**Kick-off: remote-control centipede**

Our toy customers want a crawling creature that does more than drive. We will make a remote-control toy centipede for children of five and up. The child curls it into a ball and clicks it shut, even with the power off. A key on the handset makes it burst open within a second, and it crawls off with lit eyes. The body must snake behind the head, and its many legs must look as if they walk.

**Volume:** 200,000 sets a year, each a robot and a handset.

**Robot**
- At most 400 mm long, 150 mm wide and 55 mm high when straight, and at most 250 g.
- At least 0.3 m/s on hard indoor floors, with steering both ways.
- At least 15 minutes of driving per charge, recharged through a standard USB-C socket (mouth 8.3 x 2.6 mm).
- A child who holds the toy still while it drives must not make it overheat.

**Handset**
- At most 130 mm long, and 100 g with its cells.
- Works from 6 m away in a room.
- Keys for forward, left, right, open, roam and lights.
- Runs on two AAA cells, up to 10.5 x 44.5 mm. They are reached only with a tool, and the fasteners stay with the door. A cell put in backwards must not close the circuit.

**Abuse, after ASTM F963:** a 70 N pull on anything a child can grip, a 133 N press, and four drops from 0.9 m. Nothing that sticks out may be hard and pointed.

We are a toy maker with a tool room, moulding, decorating and assembly lines of our own. Around us are the trade's usual suppliers of electronics, turned and pressed metal, wire goods, die castings, textiles, foam, wood, packaging and standard hardware.

---

**What the brief asks in numbers**

Head and links add up to about 197 g, and I reckon with 200 g: head 75 g, neck 20 g, five segments of 17 g and a 17 g tail. Four cases size it:
- driving on a hard floor
- bursting open from the ball
- a 70 N pull along the body
- 133 N pressed onto the head

**1. Pull the body, don't walk it**

Two driven wheels under the head pull a chain of seven links: neck, five segments and tail. The 28 legs hang clear of the floor and only seem to walk as the body snakes.

Real walking needs a shaft through six joints that bend two ways, or a motor in each link. Seven 1 W motors would empty a 0.93 Wh cell in 8 minutes, against the 15 required.

Each link has a free roller, 18 mm across and 14 mm wide. It rolls forward but resists sliding sideways, so the link follows the one ahead. The controller favours each wheel in turn, and the weave of the head runs down the body. The neck's roller hangs 1.5 mm clear of a level floor, because a third contact so close to the tyres would resist steering.

**2. Curl with the back inward**

With the belly inward, tyres and rollers would end up inside the ball, and it could open lying on its back. With the back inward they face out, so many resting positions open onto the wheels. The legs arch upward and close round the sides.

The neck folds 73 degrees and the six body joints 31 to 47 degrees each. The tail's bar then reaches the mouth.

**3. Two axes in each body joint**

A ball joint would let a link roll onto its side and lift its roller. Instead, a small acetal knuckle joins each pair of links:
- It turns freely on an upright 3 mm steel pin, 20 degrees each way (26.5 at the first joint).
- It folds about a 2 mm cross pin against two torsion springs.

Five joints stop at straight. The first bends 8 degrees further, so that its springs keep the tyres down over a crest.

In a 70 N pull, the cross pin's height of 23.5 mm is 7.2 mm above the upright pin's socket. 70 x 7.2 = 504 N mm, and 504 / 2.65 mm³ = 190 MPa in the steel. The socket is plastic, so 1.1 mm ribs box it in and run back to the roller's axle seats. The head's hinge tongue has gussets of the same thickness.

**4. Let the child wind it up**

Motors that open seven joints would add mass to every link. Springs store the child's own work.
- Each body joint's pair gives 20 N mm straight and up to 52 N mm curled.
- The neck's pair gives 37 and about 100 N mm.

Torque times angle over the seven joints is about 0.23 J. Lifting all 200 g by 50 mm takes 0.2 x 9.81 x 0.05 = 0.1 J.

**5. A mouth that clicks shut without power**

A sprung acetal hook under the snout rises behind a 3 mm bar on the tail. The bar pulls below the hook's pivot, so its pull doesn't open the hook. A finger can still press the hook down.

A child can also pull on the bar with 70 N, so it is a steel pin like the upright ones, and the tail's base is moulded round its ends:
- Bar: in ABS its ends would see about 43 MPa, near the plastic's strength. The steel sees 70 x 14 / 4 = 245 N mm, and 245 / 2.65 mm³ = 92 MPa. It stays 3 mm thick, so hook and mouth can stay small.
- Arms: an upward pull bends each with 35 N x 12 mm = 420 N mm. At 3.4 mm deep they would break, at 420 / 5 mm³ = 84 MPa. They are 6 mm deep, and 4.3 mm wide at the wall: 420 / 23 = 18 MPa, or 420 / 17 = 25 MPa if the pull is sideways.
- Wall: each arm twists it. At 1.4 mm thick it would see 420 / 7.3 = 58 MPa. It is 3 mm thick and thins out toward the flanks: 420 / 30 = 14 MPa.
- Hold: the arms' bores are open outside, so if the pull is sideways, only the ABS that shrinks onto 2 mm of each smooth end keeps the bar in. A groove 0.3 mm deep round each end, filled by the ABS, would lock it: 70 N / 5.1 mm² = 14 MPa. The model doesn't have these grooves yet.

To release, a 96:1 gear motor turns a cam by half a turn: 180 / 900 degrees per second = 0.2 s. The cam presses the hook down 1.6 mm at 10.4 mm from its pivot, which is about 3.3 mm at the 3 mm barb. With about 4 N on the cam (2 N from the hook's spring, the rest allowed for friction at the barb), 4 x 0.8 + 4 x 0.2 x 3.6 = 6 N mm is needed, and the motor is rated at 8. The bar leaves along a 45 degree ramp, which lets it slide at friction up to 0.6.

**6. Fit two drives between the tyres**

Two motors lying crosswise end to end, each with a 15 mm can and an 8 mm shaft, need 46 mm. There are 36 mm between the tyres. So the motors lie lengthwise, each with a worm, an 18-tooth wheel and a 12:22 gear pair: 18 x 22 / 12 = 33:1.
- Speed: 14,000 / 33 = 424 rpm on 20 mm tyres, or 0.44 m/s before load.
- Force: 4 N mm rated per wheel / 10 mm = 0.4 N, so 0.8 N for both. Drag at a tenth of the weight is 0.2 N.
- Grip: head and neck put 0.93 N on the tyres. At friction 0.6 that carries 0.56 N.

With 133 N on the head, each tyre takes 66 N between supports about 12 mm apart. The 2 mm axle sees about 180 N mm, or 230 MPa. Its outer end presses on the head's cover with 43 N over 2.15 x 1.4 mm, or 14 MPa.

**7. Soft where it sticks out**

Legs and fangs are TPE. Each has a thick anchor that is shut in behind the shells, with no glue. A link leg's neck is 4.4 x 4.8 mm, so 70 N gives 3.3 MPa.

**8. Keep every wire in the head**

The springs need no current, so no wire crosses a joint. A protected 250 mAh lithium-polymer cell, the main board, three motors, switch, USB-C socket, receiver and eyes all sit in the head. Each kind of lead has a plug that fits no other kind's socket. A stalled wheel motor takes 0.45 A, and the controller stops it after a second above 0.3 A.

**9. A handset built on its face**

Six keys press a silicone mat with carbon pills onto the board, and an infrared lamp looks out of the round end. Shoulders stand 0.5 mm proud of each plus contact and keep the flat end of a reversed cell off it. The door's two screws have a thin waist and stay in it.

**Making 200,000 sets**
- Shells, base tubs and buttons: moulded ABS. Main robot walls are 1.4 mm, the handset's 1.8 mm. Draft is 0.75 degrees, and 3 degrees where mould halves shut on each other at notches.
- Knuckles, hoods, rollers, wheels, worms, hook and cam: moulded acetal, for plain running on steel or snug fits. The worm wheels with their pinions are PA6, so that acetal doesn't run on acetal in the gears.
- Legs, fangs and tyres: moulded TPE. The legs' moulds part along their bent middle.
- Key mat: silicone, pressed onto its pills.
- Springs are coiled from wire, and cell contacts stamped from 0.2 mm spring steel.
- Bought, among others: motors, cell, connectors, lamps, receiver, switch, steel pins and 27 equal 2 x 8 mm screws.

**Assembly, from the tail forward**
1. Put upright pin, roller and legs into the tail base.
2. Fit a knuckle and its springs between the posts of the next base and push in the cross pin. Drop this joint onto the upright pin.
3. Add the hood and cover, drive two screws from below, and repeat up to the neck.
4. Build the head's drive aside. The gear cover brings the release motor down with it. Add cell and board.
5. Join head and neck with springs and hinge pin, then close the neck.
6. Stand fangs and legs in the head, plug in the eyes and close it with four screws.
7. Build the handset in its top shell.

For service, four screws open the head. The eyes' leads have slack for the cover to lift 35 mm. The cell lies under the board, which two screws hold.

**Check against the brief**
- Straight size: met, 354 mm long of 400, about 130 wide of 150 and 44 high of 55.
- Robot mass: met by estimate, 200 g of 250.
- Speed: 0.44 m/s before load; to be tested. Steering: to be tested.
- Driving time: met by calculation, 0.93 Wh / 2.4 W = 23 minutes at full draw, against 15.
- USB-C and lit eyes: met, with a mouth of 8.34 x 2.56 mm and two wired lamps. Stall protection: to be tested.
- Clicks shut unpowered, opens within a second: cam 0.2 s; latch and throw to be tested.
- Snaking body and walking look: to be tested.
- Handset: met, 116 mm of 130 and an estimated 68 g of 100, with all six keys. Cells of 10.5 x 44.5 mm fit: the saddles are 10.6 mm across, and the 48.6 mm between the contacts leave 4.1 for the spring. The 6 m range is to be tested.
- Tool-only door, captive screws, reversed cells: met, by 2 mm threads behind 1.7 mm holes and by the 0.5 mm shoulders.
- Soft projections: legs and fangs met. Missed at the fins, the forks on the backs and the tail's six spikes, which are ABS with tips about 1.2 to 2 mm wide. All of these must become TPE before release. How to anchor them in covers 1.4 mm thick against a 70 N pull has to be worked out, and the curl must then be tried again, because the fins also stop the fold. The model doesn't have this change yet.
- Pull on the tail's bar: met by calculation for the bar, its arms and their wall, upward and along the body, with at most 25 MPa in the ABS, which breaks a little above 43. Not shown for the joints ahead, where an upright pin may lean by about 5 degrees: the stress in the upright pins' ABS sockets has to be worked out before release, and their ribs thickened if it is too high. Missed sideways, where only friction keeps the bar in its arms: its ends must get their grooves before release. Test this first.
- Other pulls, press and drops: to be tested.

**Weak spots I accept**
- The switch's knob clears the floor by only 1.6 mm and the rib under the mouth by 1.8 mm, so this is a toy for hard floors.
- Near full bend, neighbouring legs touch and push each other aside.
- The legs' varied look takes 14 leg shapes.

design.py (build123d, millimetres) builds the pieces and their assembly, and ends with product, the parts list, where each made piece names the folder of its shop programs. Its other words: bodies: what moves as one, the first standing still; joins: how the copies of a body hold; joints: a tree, each at 0 in the pose drawn; stops: copies that meet at the end of a range; couples: gears, screws, belts and cables; followers: pushed along until they touch; rolls: how it runs on the floor; springs: their two ends; cables: drawn only; order: each copy with the way it comes from, and how far; show: about six seconds of the product at work; along: threaded on before the wire is fixed; beside: lies by the product; bends: pressed aside as the other moves; yearly: how many are made in a year; spec: the ratings, loads, sizes and flows of such a product; drives: what moves each axis. Part 1 of 4:

FILE: design.py
"""A remote-control centipede that curls into a ball, and its handset."""
import math
from bisect import bisect
from functools import cache
from itertools import accumulate

from build123d import *


# The head points along +x. Each link is drawn standing on the floor, about its own yaw axis.
WALL, DRAFT, SHUT_OFF = 1.4, 0.75, 3  # a window's edge leans by the larger angle where the mould's halves shut on each other along it
SLOPE, LEAN = math.tan(math.radians(DRAFT)), math.tan(math.radians(SHUT_OFF))
CORNER = WALL / 2  # the radius inside, where two walls meet
SCREW, PILOT, SCREW_WAY, SCREW_WELL, BOSS, WELL_BOSS, WELL_FLOOR = 8, 1.6, 2.3, 4.2, 4.2, 6.4, 1.2
PIN, PIN_SEAT, PIN_BORE = 2, 2.1, 2.2
REGISTER, LEAD_IN = 1.2, 0.4  # each cover's bosses enter their mates so far
BRACE = 1.1  # the ribs that lead a pull on the chain into the bases' floors

# The chain
NECK_TO_YAW, PITCH = 45, 36.5
YAW = (-14, -16, -7, 12, 15, 13)
YAW_LIMIT = (26.5, 20, 20, 20, 20, 20)
DROOP = 8  # the first joint bends so far past straight, and its springs keep the tyres on the floor over a crest
CURL_AHEAD, CURL_Z = 7.5, 23.5  # the cross pin of each joint, ahead of its yaw axis
CURL_X = CURL_AHEAD - PITCH
CURL_LIMIT = (34.3, 46.7, 46.7, 46.7, 46.7, 46.7)  # where each fin meets the next link's back
BALL = (73.1, 34.2, 37, 31.4, 45.2, 46.6, 46.6)  # the neck's and the six joints' angles when the tail is latched, its fin on the crown
AJAR = (61.6, 34.2, 44.9, 34, 35.6, 46.6, 46.6)  # and when its bar is under the tip of the snout
HINGE_X, HINGE_Z, HINGE_PIN, HINGE_PIN_LENGTH, HINGE_LIMIT = -1.5, 22.5, 3, 30, 89
HINGE_EYE = 2.8  # round the hinge pin, on the neck and on the head
NECK_AT = PITCH - NECK_TO_YAW  # the neck has a segment's rear, this far back

# Links
BELLY, SEAM, FLANK = 3, 15, 19.5
LINK_FRONT = [(4.7, 1.2), (2.8, 6.5), (1.5, 11.5), (-0.8, 16.8), (-3, FLANK)]
LINK_REAR = [(-21, FLANK), (-28, 11.5), (-31.5, 6.5)]
LINK_END = LINK_REAR[-1][0]
CAGE_FRONT = [(2.5, 6, SEAM), (1.5, 11.5, SEAM), (-0.9, 16.8, SEAM), (-3, FLANK, SEAM), (1.6, 6, 19.5), (0.6, 11.5, 20), (-2, 16, 20.5), (-5.5, 18.3, 19.5), (-4, 11, 24.6), (-13, 4, 30.4)]
CAGE_REAR = [(-21, FLANK, SEAM), (-29, 11.6, SEAM), (-33.4, 7.4, SEAM), (-19.8, 18.3, 19.5), (-28.4, 10.2, 25), (-32.9, 6.6, 28), (-30.5, 4, 31.6)]
CAGE_UNDERCUT = [(-27.5, SEAM), (-33.5, 24)]
FRONT_WINDOW = [(5, 4.8), (-0.4, 4.8), (-6.1, 10.7), (-11.8, 10.7), (-16.5, 3.9)]
REAR_WINDOW = [(-26.4, 4.3), (-25.6, 7.4), (-18.4, 12.6), (-15.8, 12.2), (-22.4, 4.3)]
FRAME = [[(-20.2, 18.2), (-18.6, 13.6), (-26.4, 7.2), (-28.3, 10.6)], [(-28.6, 10.5), (-26.5, 7), (-27.6, 4.1), (-32.4, 4.3), (-32.6, 6.8)],
         [(-20.6, 18.4), (-11, 18.4), (-11, 15.6), (-18.8, 13.9)], [(-11.4, 18.2), (-11, 15.8), (-6, 11.3), (-1.2, 12.4), (-1.9, 15.9), (-4.6, 18.2)],
         [(-6, 11), (-0.3, 5.2), (1.3, 6.1), (0.2, 10.2)]]
STRUT = [(-22.2, 3.6), (-16.8, 3.6), (-11.7, 11.2), (-7.6, 11.4), (-11.3, 15.2), (-13.6, 14.4)]
GILLS = (-15, -12.7, -10.4, -8.1)
RIDGE = [(-30.5, 4, 30.6), (-30.3, 3.7, 33.4), (-30.2, 0, 35), (-13, 4, 28.9), (-13.2, 3.7, 31.4), (-13.2, 0, 32.8)]
RIDGE_STEP, CORNER_PLATE, CORNER_STUD = (-18.4, -13.2, 4.5), [(-0.6, 12.9), (-1.9, 16.9), (0.6, 12.6)], (-1.1, 14.6)
FORK = [(-14, 3.9, 28.9), (-14, 3.6, 31.3), (-14, 1.2, 32.2), (-1.2, 3.9, 35.4), (-1.8, 3.6, 37.4), (-2, 1.2, 38)]
FORK_SLOT = [(-10, 0, 26), (-8, 1.5, 26), (2, 1.5, 26), (-12.6, 0, 40), (-10, 1.9, 40), (2, 1.9, 40)]
FIN = [(-18.5, 1.3, 32), (-30.4, 1.3, 32.4), (-34.6, 0.9, 42), (-34, 0.7, 43.6), (-32.6, 0.7, 43.2), (-20.5, 0.9, 35.4)]
LINK_SCREW = (-12, 13.2)
ROLLER_X, ROLLER_D, ROLLER_W, AXLE_LENGTH = -13.6, 18, 14, 22
DECK, EAR = ROLLER_D / 2, 2
NECK_AXLE = DECK + 1.5  # the neck's roller touches only on bumps and in the ball, so that it doesn't resist steering
CORE_ROWS = [(-25.5, 6, 18, 2.2), (-23, 9.4, 23, 2.2), (-20, 10.7, 25.8, 2.2), (-15.5, 11.2, 27.4, 2.2), (-10, 11.2, 28.1, 2.2), (-5, 11.2, 28.2, 2.2), (0.5, 11.2, 28.2, 2.2)]
CORE_PLAN = [(-0.4, 2.4), (-3.2, 4.4), (-5, 12.5), (-24.7, 12.5)]
CORE_WALL = 1.2
YAW_PIN, YAW_PIN_LENGTH, YAW_PIN_FOOT, SOCKET_TOP, STOP_TOP, KNUCKLE_TOP, KNUCKLE_W = 3, 18, 7, 16.3, 20.4, 26.2, 6
TOWER_IN, TOWER_OUT, TOWER_EYE, CURL_PIN_LENGTH = 5.4, 7, 2.3, 14
YAW_BRACE_X, YAW_BRACE_TOP, AXLE_SEAT_Y = -3.3, 13.5, ROLLER_W / 2 + 0.9  # the ribs round the yaw socket, and the faces beside the roller
SLEEVE, EYE_W, HUB = 6.4, 3.6, 3.8  # the knuckle's sleeve, its eye, and the arbors of its springs
CURL_WIRE, CURL_COIL, CURL_RAKE, CURL_LEGS, CURL_PRELOAD, CURL_SPRING_Y, CURL_LIFT, COIL_GAP = 0.6, 2.5, 25, (3.9, 4.2), 29, 2.2, 0.2, 0.04  # a pair gives 20 N mm straight, 52 curled
CURL_TURNS = 4 + CURL_RAKE / 360
CURL_SPRING_END = CURL_SPRING_Y + CURL_TURNS * (CURL_WIRE + COIL_GAP)
CURL_LEDGE = CURL_Z + CURL_LIFT - CURL_COIL - CURL_WIRE / 2

# Neck
NECK_HINGE, NECK_SILL = HINGE_X - NECK_AT, 10.6
BARREL_R, BARREL_IN, BARREL_OUT, BARREL_FRONT, BARREL_BACK = 8, 13.3, 25.6, NECK_HINGE + 8.5, 4
NECK_FRONT = [(0.9, FLANK, SEAM), (0.6, 18.3, 19.5), (0.7, 13.2, 22.6), (-1.6, 13.2, 25.4), (-3.8, 7, 28.6), (-4.6, 2, 29.6), (-13, 4, 31.4)]
NECK_COLLAR = [(-8.6, 11), (-9.4, 3.6), (-5.6, 3.6), (-3, 12.6), (-6.2, 13.2)]
NECK_RIDGE = [(-6, 4.8, 27.5), (-11.2, 4.5, 37), (-11.6, 0, 41), (-20, 3.9, 28.5), (-20, 3.2, 35.4), (-20, 0, 38), (-30.5, 3.9, 30.6), (-30.3, 3.4, 33.4), (-30.2, 0, 35)]
NECK_FIN = [(-19.5, 1.3, 36), (-30.4, 1.3, 33.4), (-38.4, 0.9, 42.8), (-38.2, 0.7, 44), (-36.4, 0.7, 43.8), (-21, 0.9, 39)]
HINGE_WIRE, HINGE_COIL, HINGE_TURNS, HINGE_LEGS, HINGE_PRELOAD, HINGE_SPRING_Y = 0.8, 2.2, 10.75, (8, 15), 40, 1.4  # the pair gives 37 N mm straight, 100 curled

# Tail
TAIL_REAR = [(-21, FLANK, SEAM), (-28, 11.6, SEAM), (-31.4, 6.5, SEAM), (-19.8, 18.3, 19.2), (-27.4, 9.6, 22.5), (-30.2, 4, 27)]
TAIL_WINDOW = [(5, 4.8), (-0.4, 4.8), (-4.4, 8.2), (-7.4, 7.2), (-12.4, 3.9)]
TAIL_RIDGE = [(-30.2, 4, 26), (-30.1, 3.7, 29), (-30, 0, 30.6), (-13, 4, 28.9), (-13.2, 3.7, 31), (-13.2, 0, 32.4)]
TAIL_FIN = [(-19, 1.3, 31), (-31.6, 1.3, 29.6), (-36, 0.9, 38), (-35.6, 0.7, 40), (-33.8, 0.7, 39.6), (-21, 0.9, 33.6)]
TAIL_KEEL = [(-31.4, 2.2, SEAM), (-31.7, 1.35, 30.4)]  # the rear edge of the rib under the fin
TAIL_SPIKES = [((-26, 6, 24.6), -31.6, (-34, 25.5)), ((-24, 10.4, 21.6), -30, (-33.2, 20.4)), ((-21.5, 14.8, 19.6), -26.8, (-29.6, 18))]
STITCHES = [[(-14.4, 6), (-15.4, 9.6), (-16.6, 12.8)], [(-9.8, 8), (-10.4, 10.6), (-12.4, 12), (-20, 10.4)]]
LOOP_X, LOOP_Z, LOOP_BAR, HORN_IN, HORN_OUT, HORN_X, HORN_H = -42.4, 8.5, YAW_PIN, 7, 10.3, -45.2, 6  # the bar is a steel pin like the yaw pins
HORN = [(HORN_X, HORN_IN + 1), (HORN_X + 1, HORN_IN), (-28.4, HORN_IN), (-24.8, 12.2), (-38, HORN_OUT), (HORN_X + 1, HORN_OUT), (HORN_X, HORN_OUT - 1)]  # the left arm, which ends inside the wall
TAIL_WALL = [(-40, 25), (-17.5, 21.3), (-28.5, 5.5)]  # the base is solid behind this line, so that its rear wall is 3 thick

# Legs: root, elbow, knee and tip of the left one, with x from the middle of its root
LEG_Z, LEG_NECK, LEG_FLANGE = 12, 4.4, 6
ANCHOR_T, ANCHOR_FOOT, ANCHOR_TOP, HEAD_ROOT, HEAD_SLOT, HEAD_SLOT_TOP = 3.6, 6.6, 17.6, (22.9, 21.2), 6, 21
LEGS = {"front": [(0, FLANK, LEG_Z), (-0.4, 35, 19), (-3.8, 41, 38.6), (2.6, 55.6, 21.4)],
        "hind front": [(0, FLANK, LEG_Z), (2.2, 34, 19), (-0.2, 40, 38.6), (6, 54.4, 21)],
        "rear": [(0, FLANK, LEG_Z), (0.8, 32.5, 19), (-1.4, 38, 39.6), (-4.8, 55.6, 23.4)],
        "neck front": [(0, FLANK, LEG_Z), (0.6, 34, 19.5), (-3.8, 39.4, 40.6), (12, 52, 26)],
        "neck rear": [(0, FLANK, LEG_Z), (0, 37, 18.5), (-5.4, 44.5, 36), (2.8, 61, 19)],
        "tail": [(0, FLANK, LEG_Z), (-8.4, 33.5, 15), (-15.6, 38.6, 31), (-21.2, 52.4, 17.4)],
        "head": [(0, 26.8, 18.6), (5, 43.5, 20.5), (8, 52.6, 37), (16, 63.5, 15)]}
LEG_SECTIONS = [(5.7, 8.2), (5.4, 7.2), (5.3, 6), (4.6, 4.8), (3.9, 3.9)]  # depth and width, from thigh to shin
FORE = 3  # the segments behind these have front legs that reach further forward
SEGMENT_LEGS, NECK_LEGS, TAIL_LEGS, HEAD_LEG_X = (-6.7, -17.3), (-0.9, -11.8), (-12.6,), 25
NECK_SCREW, TAIL_SCREW = (sum(NECK_LEGS) / 2, LINK_SCREW[1]), (-7.2, LINK_SCREW[1])  # beside the legs' anchors

# Head: rows of x, half width, top and fullness
HEAD_BELLY, HEAD_SEAM, SHOULDER_X, FACE_X, TONGUE = 2.6, 10, 7.7, 68, 12.8
HEAD_FLOOR = HEAD_BELLY + WALL
SKULL = [(0.5, 19.6, 29.8, 2.7), (7, 20.9, 32.4, 2.7), (14, 22.4, 35, 2.5), (21, 24.2, 36.8, 2.4), (28, 25.3, 37.3, 2.3), (35, 25.6, 36.9, 2.3), (42, 25.7, 35.9, 2.3), (48, 25.5, 34.5, 2.3),
         (53, 24.8, 32.7, 2.2), (57, 23, 30.8, 1.9), (60.5, 20.4, 28.8, 1.8), (63.5, 17, 26.6, 1.8), (66, 13, 24, 1.8), (67.6, 9.6, 21.6, 1.8)]
NAPE = [(-6.3, 14, HINGE_Z - 1), (-5.5, 14, 25.2), (1, 14, 26.6), (1, 6, 29.6), (-2, 6, 28.2), (3, 14, HINGE_Z - 1), (3, 14, 26)]
SNOUT = [(62, 9.6, 14), (62, 8.6, 24), (65.6, 5, 25), (66.4, 0, 25), (68.6, 6.8, 14), (68.4, 5.4, 20.4), (69.4, 0, 21.2), (72.6, 3.6, 17.2), (74.8, 4.3, 14), (74.6, 3, 15.4)]
MUZZLE_TOP, FANG_Y = 14.6, 17.7
SOCKET = [(54, 6.6, 5.4), (56.4, 8.7, 6.8), (58, 8.7, 6.8), (58.8, 7.3, 5.8), (59.9, 7.9, 6.4), (61, 7, 5.6), (62.1, 7.6, 6.2), (63.2, 6.6, 5.3), (64.3, 7.2, 5.9), (65.4, 6.2, 5), (66.6, 6.7, 5.6), (FACE_X, 6.1, 5)]
FANG = [((68.1, 22.3), (68.1, 13.1), 3.9), ((72, 22), (70.6, 13.4), 3.8), ((76, 20), (73.2, 13), 3.3), ((79, 16.6), (75.8, 11.6), 2.6), ((80.6, 12.6), (78, 9.8), 1.8), ((80.9, 9.2), (79.7, 8.4), 0.8)]
FANG_NECK, FANG_ANCHOR = (2.8, 2), [(-1.7, 4.6, 3.5), (-4.2, 4.6, 3.5), (-5.7, 3.2, 2.8)]
CROWN = [(63.5, 0), (63.3, 3), (62, 4.5), (59.7, 5.3), (58.7, 7.6), (56, 8.7), (53.5, 8.3), (52, 7.9), (48, 9.2), (45, 10.9), (41.5, 11.2), (39.6, 12), (38.6, 10.8), (37, 10.3), (35, 10.6), (33.3, 12.9),
         (32.4, 10.9), (30.5, 10.3), (29, 8), (28.9, 3.6), (30.6, 3.4)]
CROWN_T, CROWN_PEGS, CROWN_PEG = 1.35, (36, 53), 1.6
PLATES = [[(2, 2.8), (2, 5.6), (17, 9.2), (17.4, 3)], [(17.6, 3.6), (17.8, 7.2), (22, 12.2), (28.7, 8.2), (28.6, 3.8)], [(22.3, 12.8), (28.7, 8.7), (31.9, 11.6), (30.2, 13.7), (26.8, 17.2)],
          [(27.5, 17.6), (30.5, 13.9), (36.2, 16.8), (35.4, 22.2), (31, 21.2)], [(33.6, 13.3), (35.3, 10.9), (38.3, 11.2), (38.9, 13.2), (36.5, 15.8)],
          [(37.4, 18), (39.9, 12.5), (44.2, 11.4), (46.3, 15), (41.2, 20.5), (38.3, 21)], [(45.2, 11.2), (52, 8.2), (57, 9.4), (57.3, 14.2), (47.6, 16.4)],
          [(41.8, 20.9), (47, 16.8), (55.6, 15.2), (48.6, 21.6)], [(57.6, 9), (60, 5.6), (63.2, 4.8), (62.8, 9), (58, 13.8)],
          [(60.6, 13.4), (59.8, 17.8), (62.4, 16.6), (63.4, 13.2)], [(62.6, 12.6), (65.2, 12.2), (66.6, 8.4), (64.8, 8.8)]]
BROWS = [[(38.6, 22.4), (39, 24.6), (48.6, 24), (48, 21.4)], [(47.4, 21.8), (49.6, 23.8), (57.2, 17.6), (55.6, 15.2)], [(55.4, 15.6), (57.6, 16.6), (65, 9.2), (63.4, 7.6)],
         [(16.4, 9.4), (15.6, 10.6), (24.4, 18.8), (25.8, 17.6)], [(24, 18.6), (29.6, 22.6), (35.6, 24), (35.6, 22.6), (30.4, 21.2), (25.4, 17.4)]]
PEBBLED = [(1.8, 6.4), (1.8, 11.8), (19.8, 20), (22.6, 17.8), (19.6, 13.4), (14.6, 9.6)]
SCRATCHES = [((5.6, 5.4), (7.6, 4)), ((11.4, 6.6), (13.6, 4.4))]
FOREHEAD = [(68, 0, 21), (67.5, 4, 20), (66, 8.4, 19), (63, 9, 20), (62, 0, 24), (67.7, 0, 24), (67.2, 4, 23.8), (65.6, 8, 22.8), (65.8, 0, 25.9), (65.3, 4, 25.6), (63.6, 7.6, 24.8)]
SHOULDER = [(12, 21.6, HEAD_SEAM), (12, 19, HEAD_SEAM), (13, 18, 23), (19.4, 25.9, HEAD_SEAM), (19.6, 25.6, 21.4), (20, 18.6, 27.4), (30.6, 25.9, HEAD_SEAM), (30.4, 25.6, 21.4), (31, 19.6, 27.4),
            (34, 25.2, HEAD_SEAM), (34, 19, HEAD_SEAM)]
STUDS = [(25, 7.2, 0.8), (36.8, 12.8, 0.8), (42.7, 15, 1.9), (51, 12.4, 0.8), (60.8, 7.4, 0.6)]
EYE_X, EYE_Y, EYE_Z = 52.2, 17.7, 20.6
RECEIVER_X, RECEIVER_TOP = 27.4, 37.4
HORN_HOLE = (6.5, 10.9, 6.6, 13.2)
HEAD_SCREWS = [(11.8, 16.4), (60, 11.6)]
TONGUE_BRACE_Y, TONGUE_BRACE_TOP = 11, 19

# Drive, in module 0.5
MODULE, WORM_TEETH, PINION_TEETH, WHEEL_TEETH, WORM_D, WORM_LENGTH, WORM_BORE = 0.5, 18, 12, 22, 5, 6, 0.985
RATIO = WORM_TEETH * WHEEL_TEETH / PINION_TEETH
WHEEL_X, TYRE_D, RIM_D, TYRE_W, TYRE_Y, WHEEL_GEAR_Y, WHEEL_HUB_Y, WHEEL_AXLE = 42, 20, 17, 3.5, 18, 13, 22.5, 50
BEAD_W, BEAD_H, BEAD_PLAY = 1, 0.5, 0.1  # a bead round the middle of the rim lies in a groove of the tyre, and keeps it on
WHEEL_Z, COUNTER_Z, COUNTER_SHAFT, COUNTER_Y, SHIFT = TYRE_D / 2, 16, 32, 6.4, 0.2
COUNTER_X = WHEEL_X - math.sqrt((MODULE * (PINION_TEETH + WHEEL_TEETH) / 2) ** 2 - (COUNTER_Z - WHEEL_Z) ** 2)
MOTOR_W, MOTOR_H, MOTOR_L, MOTOR_X, MOTOR_Y = 10, 8, 15, 31, 9.5
MOTOR_Z = COUNTER_Z - (MODULE * WORM_TEETH + WORM_D) / 2
# Catch
HOOK_X, HOOK_Z, HOOK_W, CAM_X, CAM_Z, CAM_R, CAM_THROW, RELEASE_X, RELEASE_L = 51, 10, 6, 61.4, 17.5, 3.6, 0.8, 59, 21
HOOK_SEAT, HOOK_SILL, HOOK_PIVOT, CAM_W, CAM_FINGER, CAM_REACH = 11.4, 2.9, 12.6, 3.4, 1.4, 6.2
CATCH_WIRE, CATCH_OD, CATCH_COILS, CATCH_FREE = 0.3, 3.4, 6, 10.5
CATCH_X, CATCH_Z, BARB, RAMP = 71, 9.5, 3, 45  # the springs draw the tail's bar up a ramp under the snout, against the barb; it slides with friction up to 0.6
# Gear cover, cell and board
LOW_DECK, HIGH_DECK, STEP_X, COVER_WALL = MOTOR_Z + MOTOR_H / 2, CAM_Z + MOTOR_H / 2, 28.7, 1.2
GEAR_SCREWS, SNAP_X = [(32.2, 0, 18.6), (54.4, 9, HIGH_DECK), (54.4, -9, HIGH_DECK)], (41.2, 43.8)
CELL, CELL_X, CELL_TAPE = (17, 27, 7), 19.9, (14, 24, 1)  # a 701725 pouch is 27 long with its protection
BOARD_X, BOARD_W, BOARD_Z, BOARD_T = (10, 52.2), 24, 24.5, 1
PORT_X, PORT_Y, PORT_TOP, SWITCH_H = 23.5, 18, 9.6, 3.6
FINGERS = (PORT_X - 4.2, PORT_X + 3)  # they hold the switch and the socket down
BOARD_SCREWS, BOARD_TOP = [(49, 9), (49, -9)], BOARD_Z + BOARD_T
BOARD_BOSS_END = BOARD_TOP - SCREW - 0.5
RECEIVER_PINS, RECEIVER_POST, RECEIVER_BACK = (33.6, 2.54), (30.3, 2.8), RECEIVER_TOP - 4.8
PLUGS = {"left motor": (16.8, 1), "switch": (23.1, 1), "left eye": (37.2, 1), "release": (43.2, 1), "right motor": (16.8, -1), "right eye": (39.4, -1), "charger": (23.4, -1), "cell": (31.6, -1)}
# Each kind of lead has a plug that fits no other kind's socket: its piece, width, depth, height, and the step between its two wires
SOCKETS = {**dict.fromkeys(("left motor", "release", "right motor"), ("Plug", 4, 4.3, 2.9, 1)),  # JST SH, 2 poles
           "charger": ("Charger plug", 5, 4.3, 2.9, 2),  # JST SH, 3 poles
           "cell": ("Cell plug", 4.25, 4.2, 3.4, 1.25),  # Molex PicoBlade, 2 poles
           "switch": ("Switch plug", 4.6, 2.7, 1.75, 1.6),  # JST SUR, 3 poles
           **dict.fromkeys(("left eye", "right eye"), ("Eye plug", 3.8, 2.7, 1.75, 0.8))}  # JST SUR, 2 poles
MOTOR_PLUGS, EYE_PLUGS = ([name for name in SOCKETS if SOCKETS[name][0] == piece] for piece in ("Plug", "Eye plug"))

# Handset, about the middle of its dial
HANDSET = Location((126.5, -36.2, 0), 148.8)
DIAL_R, DIAL_TOP, HANDSET_SEAM, HANDLE_W, HANDLE_END, HANDLE_EDGE = 20.5, 21.6, 9, 19.2, -95, 15
HANDSET_WALL = 1.8
BUTTON_D, ARC_IN, ARC_OUT, ARC_SPAN, ARC_AT, SMALL_AT, SMALL = 14.4, 10.2, 17.8, 62, (60, 180, 300), (-19.5, 14.1), (6, 4.8)
KEY_BOARD_Z, MAT_T, KEY_TOP, KEY_TRAVEL, SMALL_FLANGE, LAMP_X, KEY_BOARD_END = 7.75, 0.8, 11.4, 0.8, 13.1, 11.4, -25.4
KEY_BOARD_TOP = KEY_BOARD_Z + BOARD_T
ARC_FLANGE = 9.3  # half its width
HANDSET_FLOORS = (KEY_BOARD_Z - REGISTER, HANDSET_SEAM - REGISTER)  # where the top's bosses end
HANDLE = [(HANDSET_SEAM, HANDLE_W, HANDLE_W, -71, HANDLE_END, 1.95), (HANDLE_EDGE, 19.1, 19.1, -71, -94.9, 1.95), (17.4, 14.3, 16.5, -70.6, -91.8, 1.95), (21.2, 6.7, 12.3, -70, -82.6, 2)]
GRIPS = [[(-9, 20), (-37.5, 20), (-30, 16), (-22.4, 9.4), (-17, 9.4)], [(-72, 20), (-92, 20), (-92, 9.8), (-82.4, 9.8), (-80.4, 13.4)]]
GRIP_RIMS = [[(-34.2, 18.1), (-30, 16), (-22.4, 9.6), (-19, 9.6)], [(-74.6, 17.6), (-80.4, 13.4), (-82.6, 10), (-89.4, 10)]]
DIAL_NOTCH = (-2, 3, 19.4, 11)
KEYS = [(0, 0), *((14 * math.cos(math.radians(a)), 14 * math.sin(math.radians(a))) for a in ARC_AT), SMALL_AT, (SMALL_AT[0], -SMALL_AT[1])]
HANDSET_SCREWS, BOARD_BOSS = [(-6.6, 11.4), (-64, 15)], 5.2
DOOR = [(-24.8, 2.4), (-32, 12), (-82.6, 12), (-90.6, 2.4)]
STRIP, CONTACT_W, CONTACT_R, BAY_END, CONTACT_TAB, CONTACT_PLATE, CONTACT_BAND, PLUS_GUARD = 0.2, 5, 0.8, 2, 3.5, 9, 0.6, 0.5
CELL_WIRE, CELL_OD, CELL_COILS, CELL_FREE = 0.4, 3.5, 5, 6.8  # 2.6 to 4.6 N on cells of 43.3 to 44.5
BAY, BAY_W, BAY_TOP, AAA_Y, AAA_Z, AAA_L = (-82.2, -33.2), 11.2, 12.4, 5.5, 6.9, 44.3  # two AAA cells, 10.5 x 44.5 at most
CELL_FITTED, CONTACT_Z = BAY[1] - BAY[0] - 2 * STRIP - AAA_L, BAY_TOP + COVER_WALL
CONTACT_SILL, SADDLES, SADDLE_D = CONTACT_Z - CONTACT_R - CONTACT_PLATE - 0.1, (-72, -44), 10.6
POLES = [(BAY[0], 1, AAA_Y, "-"), (BAY[1], -1, -AAA_Y, "-"), (BAY[1], -1, AAA_Y, "+"), (BAY[0], 1, -AAA_Y, "+")]  # end wall, way into the bay, y and sign
DOOR_SCREWS, DOOR_BOSS, DOOR_WAY, DOOR_SCREW, WAIST, CAPTIVE_THREAD, NUT_Z, NUT_H, NUT_FLATS = (-87, -28.4), 3.2, 1.7, 6, 1.4, 2.4, 6, 1.6, 4
PILL, PILL_T, LIP = 2.5, 0.5, 1


def both(*solids):
    """The solids and their mirror images."""
    return [*solids, *(solid.mirror(Plane.XZ) for solid in solids)]


def sides(points):
    """The left half of an outline, and its right half."""
    return [*points, *((p[0], -p[1], *p[2:]) for p in reversed(points) if p[1])]


def inset(outline, by):
    corners = [Vector(p) for p in outline]
    edges = list(zip(corners, corners[1:] + corners[:1]))
    turn = math.copysign(1, sum(a.cross(b).Z for a, b in edges))
    inward = [Vector(0, 0, turn).cross(b - a).normalized() for a, b in edges]
    moved = [p + (m + n) * (by / (1 + m.dot(n))) for p, m, n in zip(corners, inward[-1:] + inward, inward)]
    return [(p.X, p.Y) for p in moved]


def tiers(outline, *levels):
    """A solid through the outline, drawn in by so much at each (z, by)."""
    return Solid.make_loft([Wire.make_polygon([(x, y, z) for x, y in inset(outline, by)]) for z, by in levels], ruled=True)


def pad(outline, root, tip, slope=SLOPE):
    """A drafted prism that has the outline at its tip."""
    return tiers(outline, (root, -abs(tip - root) * slope), (tip, 0))


def rib(x0, x1, y0, y1, root, tip, slope=SLOPE):
    return pad([(x0, y0), (x1, y0), (x1, y1), (x0, y1)], root, tip, slope)


def coved(hollow, radius=CORNER):
    """A room that is open above, with its floor's edges and its corners rounded."""
    rim = hollow.faces().sort_by(Axis.Z)[-1].edges()
    return hollow.fillet(radius, hollow.edges() - rim)


def block(x0, x1, y0, y1, z0, z1):
    return Solid.make_box(x1 - x0, y1 - y0, z1 - z0, Plane((x0, y0, z0)))


def post(x, y, d, root, tip):
    """A drafted boss or core pin, d across at its tip."""
    return Solid.make_cone(d / 2 + abs(tip - root) * SLOPE, d / 2, abs(tip - root), Plane((x, y, root), z_dir=(0, 0, tip - root)))


def footed(solid, floor):
    """A boss or rib that starts inside a floor, with a fillet where it leaves it."""
    root = solid.faces().sort_by(Axis.Z)[0]
    joined = solid.fuse(Solid.extrude(Face(root.outer_wire().offset_2d(CORNER + 0.05, Kind.INTERSECTION)), (0, 0, floor - root.center().Z)))
    return joined.fillet(CORNER, [edge for face in joined.faces() for wire in face.inner_wires() for edge in wire.edges()])


def rod(a, b, d):
    way = Vector(b) - Vector(a)
    return Solid.make_cylinder(d / 2, way.length, Plane(a, z_dir=way))


def cross_rod(x, z, length, d):
    return rod((x, -length / 2, z), (x, length / 2, z), d)


def across(profile, y0, y1):
    """A side profile of (x, z), drawn across from y0 to y1."""
    return Solid.extrude(Face(Wire.make_polygon([(x, y0, z) for x, z in profile])), (0, y1 - y0, 0))


def spun(profile):
    """A solid about z through (r, z)."""
    points = [(0, 0, profile[0][1]), *((r, 0, z) for r, z in profile), (0, 0, profile[-1][1])]
    return Solid.revolve(Face(Wire.make_polygon(points)), 360, Axis.Z)


def facets(points):
    return ConvexPolyhedron(points, mode=Mode.PRIVATE).solid()


def room(solid, wall):
    """The room inside a faceted solid, open below."""
    for face in solid.faces():
        if face.normal_at().Z > 0:
            solid = solid.split(Plane(face.center() - face.normal_at() * wall, z_dir=face.normal_at()), Keep.BOTTOM)
    return solid


def height(solid, x, y):
    return max(point.Z for point, _ in solid.find_intersection_points(Axis((x, y, 0), (0, 0, 1))))


def plate(on, outline, rise, bevel=0.7, sunk=0.9):
    """A bevelled armour plate on a shell."""
    top = inset(outline, bevel) + [tuple(sum(v) / len(outline) for v in zip(*outline))]
    return facets([(x, y, height(on, x, y) - sunk) for x, y in outline] + [(x, y, height(on, x, y) + rise) for x, y in top])


def stud(on, x, y, r, rise):
    """A blunt cone on a shell."""
    sunk = 0.5 + 1.3 * r
    return Solid.make_cone(r + 0.5, r / 2, rise + sunk, Plane((x, y, height(on, x, y) - sunk)))


def screw_well(x, y, belly, top, way=SCREW_WAY):
    """The well for a screw's head and the hole for its shank, in a boss that ends at top."""
    return [post(x, y, SCREW_WELL, belly - 1, top - WELL_FLOOR), rod((x, y, belly), (x, y, top + 0.1), way)]


def register(x, y, floor, top):
    """A counterbore with a lead-in, which locates a cover's boss."""
    r = BOSS / 2 + 0.08
    return spun([(r, floor), (r + (top - floor) * SLOPE, top - LEAD_IN), (r + LEAD_IN, top), (r + LEAD_IN, top + 0.1)]).moved(Location((x, y, 0)))


def seat(x, z, length, d, mouth=1):
    """A half bore for a cross shaft, which flares toward its mouth: 1 is up, -1 down."""
    flare = [(x + k * (d / 2 + by), z - mouth * depth) for k in (1, -1) for by, depth in ((-0.25, 0.55), (0.3, 0))[::k]]
    return cross_rod(x, z, length, d).fuse(across(flare, -length / 2, length / 2))


def eye_bores(x, z, d, inner, outer):
    """The bores of two closed eyes on a cross axis, with lead-ins outside; slides draw them."""
    return both(spun([(d / 2, inner - 1), (d / 2, outer - 0.3), (d / 2 + 0.3, outer), (d / 2 + 0.3, outer + 0.2)]).moved(Location((x, 0, z), (-90, 0, 0))))


def eye_lug(x, z, r, y0, y1, foot):
    """A round-topped lug on a cross axis."""
    return rod((x, y0, z), (x, y1, z), 2 * r).fuse(block(x - r, x + r, y0, y1, foot, z))


def pilot(x, y, mouth, end):
    """A drafted hole for a thread-forming screw, of the pilot size at half its depth."""
    return post(x, y, PILOT - abs(end - mouth) * SLOPE, mouth, end)


def arch(x, half, foot, top, fullness):
    """A section of a dome, which leans in from its foot by about 3 degrees."""
    high, lean = top - foot, 0.05 * (top - foot)
    turns = [k * math.pi / 200 for k in range(201)]
    rises = [abs(math.sin(t)) ** (2 / fullness) if 0 < k < 200 else 0 for k, t in enumerate(turns)]
    fine = [Vector(x, (half - lean * r) * math.copysign(abs(math.cos(t)) ** (2 / fullness), math.cos(t)), foot + high * r) for t, r in zip(turns, rises)]
    run = [0, *accumulate((b - a).length for a, b in zip(fine, fine[1:]))]
    spots = [(bisect(run, s := run[-1] * k / 12) - 1, s) for k in range(1, 12)]
    points = [fine[0], *(fine[i] + (fine[i + 1] - fine[i]) * ((s - run[i]) / (run[i + 1] - run[i])) for i, s in spots), fine[-1]]
    ways = [Vector(0, -lean, way * high).normalized() * (run[-1] / 12) for way in (1, -1)]
    return Wire([Edge.make_spline(points, ways, parameters=list(range(13)), scale=False), Edge.make_line(fine[-1], fine[0])])


def dome(rows, foot, wall=0):
    """A smooth dome along x; with wall, the room inside it, which reaches 1 below its foot."""
    sections = []
    for k, (x, half, top, fullness) in enumerate(rows):
        a, b = rows[max(k - 1, 0)], rows[min(k + 1, len(rows) - 1)]
        less = [wall * math.hypot(1, (b[i] - a[i]) / (b[0] - a[0])) for i in (1, 2)]
        sections.append(arch(x, half - less[0], foot - (wall > 0), top - less[1], fullness))
    return Solid.make_loft(sections)


# Legs

def leg_middle(kind, y, z):
    """The x of a leg's middle surface, on which its mould parts."""
    root, elbow, knee, tip = map(Vector, LEGS[kind])
    normal = (knee - elbow).cross(tip - elbow)
    by_y, by_z = -normal.Y / normal.X, -normal.Z / normal.X
    if y < elbow.Y:
        by_y = (elbow.X - root.X - by_z * (elbow.Z - root.Z)) / (elbow.Y - root.Y)
    return elbow.X + by_y * (y - elbow.Y) + by_z * (z - elbow.Z)


def evenly(rows, count):
    """Sections at even steps on a smooth curve through the given ones."""
    steps = [((b[0] - a[0]).length + (b[1] - a[1]).length) / 2 for a, b in zip(rows, rows[1:])]
    run = [0, *accumulate(steps)]
    near = [(max(k - 1, 0), min(k + 1, len(steps))) for k in range(len(rows))]
    rates = [[(v - u) / (run[j] - run[i]) for u, v in zip(rows[i], rows[j])] for i, j in near]
    for s in (run[-1] * i / (count - 1) for i in range(count)):
        k = min(bisect(run, s), len(steps)) - 1
        t, h = (s - run[k]) / steps[k], steps[k]
        yield [a * ((1 + 2 * t) * (1 - t) ** 2) + p * (t * (1 - t) ** 2 * h) + b * (t * t * (3 - 2 * t)) + q * (t * t * (t - 1) * h) for a, b, p, q in zip(rows[k], rows[k + 1], rates[k], rates[k + 1])]


def leg_limb(kind):
    """Thigh, shin and claw, lofted through sections between the leg's upper and lower edges."""
    root, elbow, knee, tip = (Vector(0, y, z) for _, y, z in LEGS[kind])
    thigh, shin, claw = ((b - a).normalized() for a, b in ((root, elbow), (elbow, knee), (knee, tip)))
    over, down = (shin + claw).normalized(), (claw - shin).normalized()
    crook = knee + down * (2.1 / shin.dot(over))
    start = (crook - knee).dot(claw) + 2.4

    def square_to(at, way, depth, width, full=0.71, drop=0.0):
        up = Vector(1, 0, 0).cross(way.normalized())
        return at + up * (depth / 2 - drop), at - up * (depth / 2 + drop), width, full

    along_claw = lambda part: knee + claw * (start + part * ((tip - knee).length - start))
    bow = Edge.make_bezier(root + (elbow - root) * 0.35 - Vector(0, 0, 0.6), elbow + (thigh - shin) * 1.6, elbow + (knee - elbow) * 0.52)
    edges = [square_to(root + Vector(0, 0.1, 0), Vector(0, 1, 0), 6, 8.2), *(square_to(bow @ (k / 4), bow % (k / 4), depth, width) for k, (depth, width) in enumerate(LEG_SECTIONS)),
             (knee - shin * 2.6 + Vector(1, 0, 0).cross(shin) * 2.2, crook - over * 0.7 + down * 0.9, 4.2, 0.71),
             (knee - down * 1.8 - over * 2, crook - over * 0.35, 5.4, 0.7), (knee - down * 3.2 + over * 0.4, crook - down * 0.1, 6, 0.68),
             (knee + claw * 2.2 + Vector(1, 0, 0).cross(claw) * 3.3, crook + over * 0.4 + down * 0.3, 6.8, 0.66),
             square_to(along_claw(0), claw, 7.6, 7.2, 0.63, -0.9), square_to(along_claw(0.35), claw, 7, 6, 0.63, -1.2),
             square_to(along_claw(0.7), claw, 5.1, 4.6, 0.65, -0.8), square_to(along_claw(0.93), claw, 2.9, 3.1, drop=-0.2), square_to(along_claw(1), claw, 1.3, 1.5)]
    sections = []
    for upper, lower, width, full in evenly(edges, 38):
        def spot(u, v):
            at = (upper + lower + (upper - lower) * v) / 2
            return at + Vector(leg_middle(kind, at.Y, at.Z) + u * width / 2, 0, 0)

        flanks = [[spot(*p) for p in ((0, 1), (k * full, full), (k, 0), (k * full, -full), (0, -1))] for k in (1, -1)]
        ways = [[(spot(k, -0.12) - spot(0, 0)) * 0.8, (spot(-k, -0.12) - spot(0, 0)) * 0.8] for k in (1, -1)]
        sections.append(Wire([Edge.make_spline(points, way, parameters=list(range(5)), scale=False) for points, way in zip(flanks, ways)]))
    teeth = [square_to(along_claw(part), claw, depth + 0.5, 0, drop=drop)[1] for part, depth, drop in ((0.2, 7.3, -1.1), (0.38, 6.9, -1.2), (0.56, 6, -1), (0.74, 4.8, -0.75))]
    return Solid.make_loft(sections, ruled=True), teeth


@cache
def leg(kind, side):
    limb, teeth = leg_limb(kind)
    wall, level = LEGS[kind][0][1:]
    with BuildPart() as part:
        add(limb)
        notch = [(u, v, w) for u in (-4.5, 4.5) for v, w in ((0.9, 0.5), (-0.5, 0.9), (-0.9, -0.5), (0.5, -0.9))]
        add([facets([(leg_middle(kind, y, z) + u, y + v, z + w) for u, v, w in notch]) for _, y, z in teeth], mode=Mode.SUBTRACT)
        if kind == "head":  # a collar, a root that fills the cover's slot, an anchor behind it, and a foot that stands in the base
            inside, pocket = HEAD_ROOT
            flank = [(HEAD_SLOT / 2 + (HEAD_SLOT_TOP - HEAD_SEAM) * LEAN - 0.1, HEAD_SEAM), (HEAD_SLOT / 2, HEAD_SLOT_TOP - 0.8), (HEAD_SLOT / 2 - 0.7, HEAD_SLOT_TOP)]
            root = across([(k * x, z) for k in (1, -1) for x, z in flank[::k]], inside, wall)
            add([block(-4.4, 4.4, wall - 0.7, wall + 0.3, level - 3.6, level + 3.4), root])
            with BuildSketch(Plane.YZ):
                Polygon((inside, HEAD_SEAM), (inside, 15.4), (inside - 0.6, 16), (pocket, 16), (pocket, 14), (inside - 3.3, 14), (inside - 3.3, 11), (pocket, 11), (pocket, HEAD_SEAM), align=None)
            extrude(amount=4.4, both=True)
            with BuildSketch(Plane.YZ):
                Polygon((inside, HEAD_SEAM), (pocket, HEAD_SEAM), (pocket, 5.6), (pocket + 0.4, 5), (inside - 0.4, 5), (inside, 5.6), align=None)
            extrude(amount=LEG_FLANGE / 2, both=True)
        else:  # an anchor that stands behind the base's wall and the cover's, on all four sides of the notch
            inside = wall - WALL - 0.2
            add(block(-LEG_NECK / 2, LEG_NECK / 2, inside, wall + 1, level - 1.8, SEAM))
            with BuildSketch(Plane.XY.offset(ANCHOR_FOOT)):
                Polygon(*[(k * x, y) for k in (1, -1) for x, y in ((1.8, inside - ANCHOR_T), (LEG_FLANGE / 2, inside - 1.6), (LEG_FLANGE / 2, inside))[::k]], align=None)
            extrude(amount=SEAM - ANCHOR_FOOT)
            with BuildSketch(Plane.YZ):
                Polygon((inside - ANCHOR_T, SEAM), (inside, SEAM), (inside - 1, ANCHOR_TOP), (inside - ANCHOR_T + 0.6, ANCHOR_TOP), align=None)
            extrude(amount=1.8, both=True)
        if side < 0:
            mirror(about=Plane.XZ, mode=Mode.REPLACE)
    return part.part


def make_left_front_leg(): return leg("front", 1)
def make_right_front_leg(): return leg("front", -1)
def make_left_hind_front_leg(): return leg("hind front", 1)
def make_right_hind_front_leg(): return leg("hind front", -1)
def make_left_rear_leg(): return leg("rear", 1)
def make_right_rear_leg(): return leg("rear", -1)
def make_left_neck_front_leg(): return leg("neck front", 1)
def make_right_neck_front_leg(): return leg("neck front", -1)
def make_left_neck_rear_leg(): return leg("neck rear", 1)
def make_right_neck_rear_leg(): return leg("neck rear", -1)
def make_left_tail_leg(): return leg("tail", 1)
def make_right_tail_leg(): return leg("tail", -1)
def make_left_head_leg(): return leg("head", 1)
def make_right_head_leg(): return leg("head", -1)


# What the links' bases share; each adds its features to the piece in hand

def tub(outline, *beyond):
    add(tiers(outline, (SEAM, 0), (BELLY + 0.9, 11 * SLOPE), (BELLY, 0.8)))
    inside = tiers(outline, (SEAM, WALL), (BELLY + WALL, WALL + 11 * SLOPE))
    add(coved(inside.cut(*beyond) if beyond else inside), mode=Mode.SUBTRACT)


def leg_notches(legs):
    return both(*(rib(x - LEG_NECK / 2, x + LEG_NECK / 2, FLANK - 2.2, FLANK + 1, SEAM + 1, LEG_Z - 1.8, LEAN) for x in legs))

def roller_bay(legs, screw=LINK_SCREW, axle=DECK):
    """The roller's opening and axle seats, the screws' wells with a half collar for the core and the cover, and the notches for the legs"""
    (x, y), inner, top = screw, AXLE_SEAT_Y, DECK + EAR + REGISTER
    add(both(post(x, y, WELL_BOSS, BELLY + 1, top)))
    add(both(register(x, y, DECK, top), rib(x - 4, x + 4, y - 4, y - 0.2, top + 1, DECK)), mode=Mode.SUBTRACT)
    add(both(rib(ROLLER_X - 2.2, ROLLER_X + 2.2, inner, 12.2, BELLY + 1, axle)))
    add([rib(ROLLER_X - 8.3, ROLLER_X + 8.3, -inner + 0.3, inner - 0.3, BELLY + WALL + 0.5, BELLY - 1), seat(ROLLER_X, axle, AXLE_LENGTH + 0.3, PIN_SEAT),
         *both(*screw_well(x, y, BELLY, DECK)), *leg_notches(legs)], mode=Mode.SUBTRACT)


def yaw_socket():
    """The socket for the steel yaw pin, cored from below, webbed to the nose, and boxed in by ribs that run back to the axle's seats"""
    r, back, top = YAW_PIN / 2 + 0.03, ROLLER_X + 1.6, YAW_BRACE_TOP
    inner = AXLE_SEAT_Y + (top - DECK) * SLOPE
    slope = across([(ROLLER_X, DECK), (back, DECK), (back + 5, top), (ROLLER_X, top)], 0, FLANK)
    add([post(0, 0, KNUCKLE_W, BELLY + 1, SOCKET_TOP), rib(1, 3.4, -2.7, 2.7, BELLY + 1, SEAM)])
    add([*both(rib(back, 1.4, inner, inner + BRACE, BELLY + 1, top).cut(slope)), rib(YAW_BRACE_X, YAW_BRACE_X + BRACE, -inner - 0.5, inner + 0.5, BELLY + 1, top)])
    add([spun([(r, YAW_PIN_FOOT), (r, SOCKET_TOP - LEAD_IN), (r + LEAD_IN, SOCKET_TOP)]), post(0, 0, YAW_PIN, BELLY - 1, YAW_PIN_FOOT - WALL)], mode=Mode.SUBTRACT)


def tower_post(grow=0.0):
    """The left post for the cross pin, with its closed eye; with grow, the room for it in the cover."""
    back, front, inner, outer, top = CURL_X - TOWER_EYE - grow, CURL_X + TOWER_EYE + grow, TOWER_IN - grow, TOWER_OUT + grow, CURL_Z + TOWER_EYE + grow
    corners = [across([(x, top - 1.3), (x - k * 1.3, top), (x - k * 1.3, top + 1), (x + k, top + 1), (x + k, top - 2.3)], 0, 10) for x, k in ((back, -1), (front, 1))]
    return pad([(back, inner), (front, inner), (front, outer), (back + 0.7, outer), (back, outer - 0.8)], SEAM - 1, top).cut(*corners)


def tower_bores():
    return eye_bores(CURL_X, CURL_Z, PIN_SEAT, TOWER_IN, TOWER_OUT)


def tower(stop):
    """Two posts with closed eyes, in which the cross pin holds the wound springs; the wall that stops the knuckle, and ledges for the springs"""
    front = CURL_X + TOWER_EYE
    add([stop, *both(tower_post(), rib(LINK_END + 1.2, front + 0.15, TOWER_IN - 0.16, TOWER_OUT + 0.16, BELLY + 1, SEAM - 1), rib(front, front + 1.4, TOWER_IN - 1.4, TOWER_OUT - 0.2, BELLY + 1, CURL_LEDGE))])
    add(tower_bores(), mode=Mode.SUBTRACT)


def make_segment_base():
    with BuildPart() as part:
        tub(sides(LINK_FRONT + LINK_REAR))
        roller_bay(SEGMENT_LEGS)
        yaw_socket()
        tower(tiers(sides([(LINK_END + WALL, 6), (LINK_END, 6)]), (SEAM, 0), (STOP_TOP, 5.4 * SLOPE)))
    return part.part


def make_tail_base():
    """Its two arms are moulded round the ends of the steel bar. The slides that hold the bar in the mould leave the bores open outside."""
    bore, half = cross_rod(LOOP_X, LOOP_Z, 2 * HORN_OUT + 1, LOOP_BAR + 0.02), HORN_H / 2
    levels = [(LOOP_Z + z, by) for z, by in ((-half, CORNER), (CORNER - half, 0.03), (0, 0), (half - CORNER, 0.03), (half, CORNER))]
    with BuildPart() as part:
        tub(sides(LINK_FRONT + LINK_REAR), pad(sides(TAIL_WALL), BELLY, SEAM + 1))
        add(both(tiers(HORN, *levels)))
        add(bore, mode=Mode.SUBTRACT)
        roller_bay(TAIL_LEGS, TAIL_SCREW)
        yaw_socket()
    return part.part


def barrel_plan(back, inner=BARREL_IN):
    return [(back, inner), (BARREL_FRONT, inner), (BARREL_FRONT, BARREL_OUT - 2), (BARREL_FRONT - 2, BARREL_OUT), (back, BARREL_OUT)]


def behind_neck(wall=0.0):
    """What lies behind the neck's rear wall, which leans by the droop; with wall, behind its inner face."""
    return block(-50, LINK_END + wall, -30, 30, -10, 40).rotate(Axis((CURL_X, 0, CURL_Z), (0, 1, 0)), -DROOP)


def neck_bores():
    """The eyes for the hinge pin, and the notches in the barrels through which it goes in."""
    bores = eye_bores(NECK_HINGE, HINGE_Z, HINGE_PIN + 0.1, BARREL_IN, HINGE_PIN_LENGTH / 2)
    return [bore.fuse(way) for bore, way in zip(bores, both(rod((NECK_HINGE, HINGE_PIN_LENGTH / 2, HINGE_Z), (NECK_HINGE, 60, HINGE_Z), HINGE_PIN + 0.7)))]


def barrel_bounds():
    """What lies before the left barrel's rear face, which leans, and outside its inner one."""
    return (rib(BARREL_BACK - 1, 30, BARREL_IN, 30, BELLY, HINGE_Z) & rib(BARREL_BACK + 0.2, 30, 0, 30, BELLY, HINGE_Z, LEAN)).solid()


def tongue_notch():
    """The notch in the neck's front for the head's tongue."""
    return rib(BARREL_FRONT - 2.2, BARREL_FRONT + 1, -BARREL_IN + 0.3, BARREL_IN - 0.3, HINGE_Z, NECK_SILL, LEAN)


def make_neck_base():
    front, spring_leg = BARREL_FRONT - 0.1, NECK_HINGE + HINGE_COIL + HINGE_WIRE / 2
    with BuildPart() as part:
        tub(sides([(front, FLANK), *LINK_REAR]), behind_neck(WALL))
        cup = tiers(barrel_plan(BARREL_BACK - 1, BARREL_IN - 1), (HINGE_Z, 0), (SEAM, 0.1), (SEAM - 1.4, 0.7))
        add(both((cup & barrel_bounds()).solid()))
        add(both(coved(tiers(barrel_plan(BARREL_BACK), (HINGE_Z, WALL), (SEAM + 0.1, WALL + 0.1)))), mode=Mode.SUBTRACT)
        add(both((barrel_bounds() & block(0, front - 1, 0, FLANK - 1, BELLY + 1, SEAM)).solid()))
        add(both(coved(rib(BARREL_BACK + WALL + 0.3, front - WALL - 0.2, BARREL_IN + WALL + 0.3, FLANK - WALL - 0.2, SEAM + 1, BELLY + WALL))), mode=Mode.SUBTRACT)
        add(tongue_notch(), mode=Mode.SUBTRACT)
        # closed eyes for the hinge pin, and a rib for the springs' long legs
        end = HINGE_PIN_LENGTH / 2
        add([*both(eye_lug(NECK_HINGE, HINGE_Z, HINGE_EYE, BARREL_IN, end, HINGE_Z - 1), rib(BARREL_BACK + 1, NECK_HINGE + HINGE_EYE, BARREL_IN + 1, end, BELLY + 1, HINGE_Z)),
             rib(spring_leg, spring_leg + WALL, -BARREL_IN - 0.5, BARREL_IN + 0.5, BELLY + 1, NECK_SILL)])
        add(neck_bores(), mode=Mode.SUBTRACT)
        roller_bay(NECK_LEGS, NECK_SCREW, NECK_AXLE)
        tower(block(LINK_END, CURL_X + 2, -6, 6, SEAM - 1, STOP_TOP) & behind_neck(WALL))
        add(behind_neck(), mode=Mode.SUBTRACT)
    return part.part


# What the links' covers share

@cache
def shell(kind):
    return facets(sides({"cage": CAGE_FRONT + CAGE_REAR, "neck": NECK_FRONT + CAGE_REAR, "tail": CAGE_FRONT + TAIL_REAR}[kind]))


@cache
def shell_room(kind, wall):
    return room(shell(kind), wall)


def armour(kind, frame):
    """The raised frame, the strut, the gills and the riveted corner."""
    gills = [[(x - 0.9, 19.15), (x + 0.2, 19.15), (x + 1, 18.4), (x - 0.1, 18.4)] for x in GILLS]
    on = shell(kind)
    rivet = [(CORNER_STUD[0] + 0.6 * math.cos(k * math.pi / 4), CORNER_STUD[1] + 0.7 * math.sin(k * math.pi / 4)) for k in range(8)]
    corner = [plate(on, CORNER_PLATE, 0.8, 0.2, 0.2), plate(on, rivet, 1.8, 0.2, 0.2)] if kind != "neck" else []
    return both(*(plate(on, outline, 1.3, 1) for outline in frame), plate(on, STRUT, 0.8, 0.8), *(plate(on, outline, 1, 0.2, 0.2) for outline in gills), *corner)


def inside_cover(kind, solids):
    """Bosses and ribs, which end in the cover's wall."""
    limit = shell_room(kind, WALL / 2).fuse(block(-40, 20, -25, 25, 0, SEAM))
    return [piece for solid in solids for piece in (solid & limit).solids()]


def cover_bosses(kind, foot, screw=LINK_SCREW):
    add(inside_cover(kind, both(post(*screw, BOSS, 30, foot))))
    add(both(pilot(*screw, foot, 19.6)), mode=Mode.SUBTRACT)


def rear_notch():
    return rib(-40, -31.25, -3.35, 3.35, 34, SEAM, LEAN)


def cover_arch(kind):
    """The open rear, room for the springs and the posts, and the cheeks that straddle the posts and keep the cross pin in."""
    cheek = facets([(CURL_X + k * half, y, z) for k in (-1, 1) for half, y, z in ((1.4, TOWER_OUT + 0.6, CURL_Z - 1.6), (1.4, 11, CURL_Z - 1.6), (1.4, TOWER_OUT + 0.2, CURL_Z - 1), (1.55, TOWER_OUT + 0.05, 33), (1.55, 11, 33))])
    add(inside_cover(kind, both(cheek)))
    add([across([*CAGE_UNDERCUT, (-40, 24), (-40, SEAM - 1), (CAGE_UNDERCUT[0][0], SEAM - 1)], -15, 15), rear_notch(), rib(CURL_X - 2.9, CURL_X, -TOWER_IN, TOWER_IN, SEAM, 27), *both(tower_post(0.15))], mode=Mode.SUBTRACT)


def ridge_step(ridge):
    """The ridge is wider just behind the fork."""
    back, front, half = RIDGE_STEP
    return facets(sides([(x, y, height(ridge, x, 3.6) + up) for x in (back, front - 0.1) for y, up in ((half, -2), (half - 0.3, 0), (2.6, 0.5))]))


def fork():
    return facets(sides(FORK)).cut(facets(sides(FORK_SLOT)))


def make_cage():
    with BuildPart() as part:
        add([shell("cage"), *armour("cage", FRAME)])
        add([shell_room("cage", WALL), pad(sides(FRONT_WINDOW), 34, SEAM - 1), *both(pad(REAR_WINDOW, 34, 21))], mode=Mode.SUBTRACT)
        cover_bosses("cage", DECK + EAR)
        cover_arch("cage")
        add([ridge := facets(sides(RIDGE)), ridge_step(ridge), fork(), facets(sides(FIN))])
    return part.part


def stripe(a, b, wide):
    a, b = Vector(a), Vector(b)
    along = (b - a).normalized() * (wide / 2)
    aside = Vector(0, 0, 1).cross(along)
    return [(p.X, p.Y) for p in (a - along - aside, b + along - aside, b + along + aside, a - along + aside)]


def spike(root, foot, tip):
    """A spike that grows from the tail's rim."""
    x, y, z = root
    return facets([(x, y - 1.3, z), (x, y + 1.3, z - 1.2), *((at, y + k, SEAM) for at in (x, foot) for k in (-1.7, 1.7)), *((tip[0], y + k, tip[1] - 1) for k in (-0.6, 0.6)), (tip[0] + 0.6, y, tip[1])])


def make_tail_cover():
    on = shell("tail")
    with BuildPart() as part:
        add([on, *armour("tail", [[(-20.2, 18.2), (-18.6, 13.6), (-25.4, 7.2), (-27.3, 10.6)], *FRAME[2:4]])])
        add([*both(*(spike(*row) for row in TAIL_SPIKES)), facets(sides([*TAIL_KEEL, *((-29, y, z) for _, y, z in TAIL_KEEL)]))])
        add(both(*(plate(on, stripe(a, b, 1.7), 1.2, 0.45) for line in STITCHES for a, b in zip(line, line[1:])), *(stud(on, *line[0], 1.1, 1.5) for line in STITCHES),
                 *(plate(on, [(x + 1.9 * math.cos(k * math.pi / 5), y + 1.5 * math.sin(k * math.pi / 5)) for k in range(10)], 0.6, 0.25, 0.5) for (x, y), *_ in STITCHES)))
        add([shell_room("tail", WALL), pad(sides(TAIL_WINDOW), 34, SEAM - 1)], mode=Mode.SUBTRACT)
        cover_bosses("tail", DECK + EAR, TAIL_SCREW)
        add([ridge := facets(sides(TAIL_RIDGE)), ridge_step(ridge), fork(), facets(sides(TAIL_FIN))])
    return part.part


def barrel(wall):
    """The upper half of the left hinge barrel; with wall, the room in it."""
    levels = ((BARREL_IN + wall, 0), (BARREL_OUT - 2.2 - wall / 2, 0), (BARREL_OUT - wall, 1.6))
    wires = []
    for y, less in levels:
        r, foot = BARREL_R - wall - less, HINGE_Z - (wall > 0)
        back, front = (NECK_HINGE - r, y, foot), (NECK_HINGE + r + 0.4, y, foot)
        wires.append(Wire([Edge.make_three_point_arc(back, (NECK_HINGE, y, HINGE_Z + r - 0.3), front), Edge.make_line(front, back)]))
    plan = tiers(inset(barrel_plan(-3), wall), (HINGE_Z - 2, -2 * SLOPE + 0.1), (HINGE_Z + 10, 10 * SLOPE + 0.1))
    return (Solid.make_loft(wires, ruled=True) & plan).solid()


def barrel_room():
    """The room in the left barrel, rounded along its inner and rear walls."""
    hollow = (barrel(WALL) & block(1.1, 20, 0, 30, 0, 40)).solid()
    return hollow.fillet(CORNER, [hollow.faces().sort_by(axis)[0].edges().sort_by(Axis.Z)[-1] for axis in (Axis.X, Axis.Y)])


def ridge_room():
    """The room in the neck's ridge, with all its corners rounded."""
    small = room(facets(sides(NECK_RIDGE)), WALL + CORNER) & block(CORNER - 28, 0, -5, 5, 20, 45)
    return small.solid().offset_3d([], CORNER)
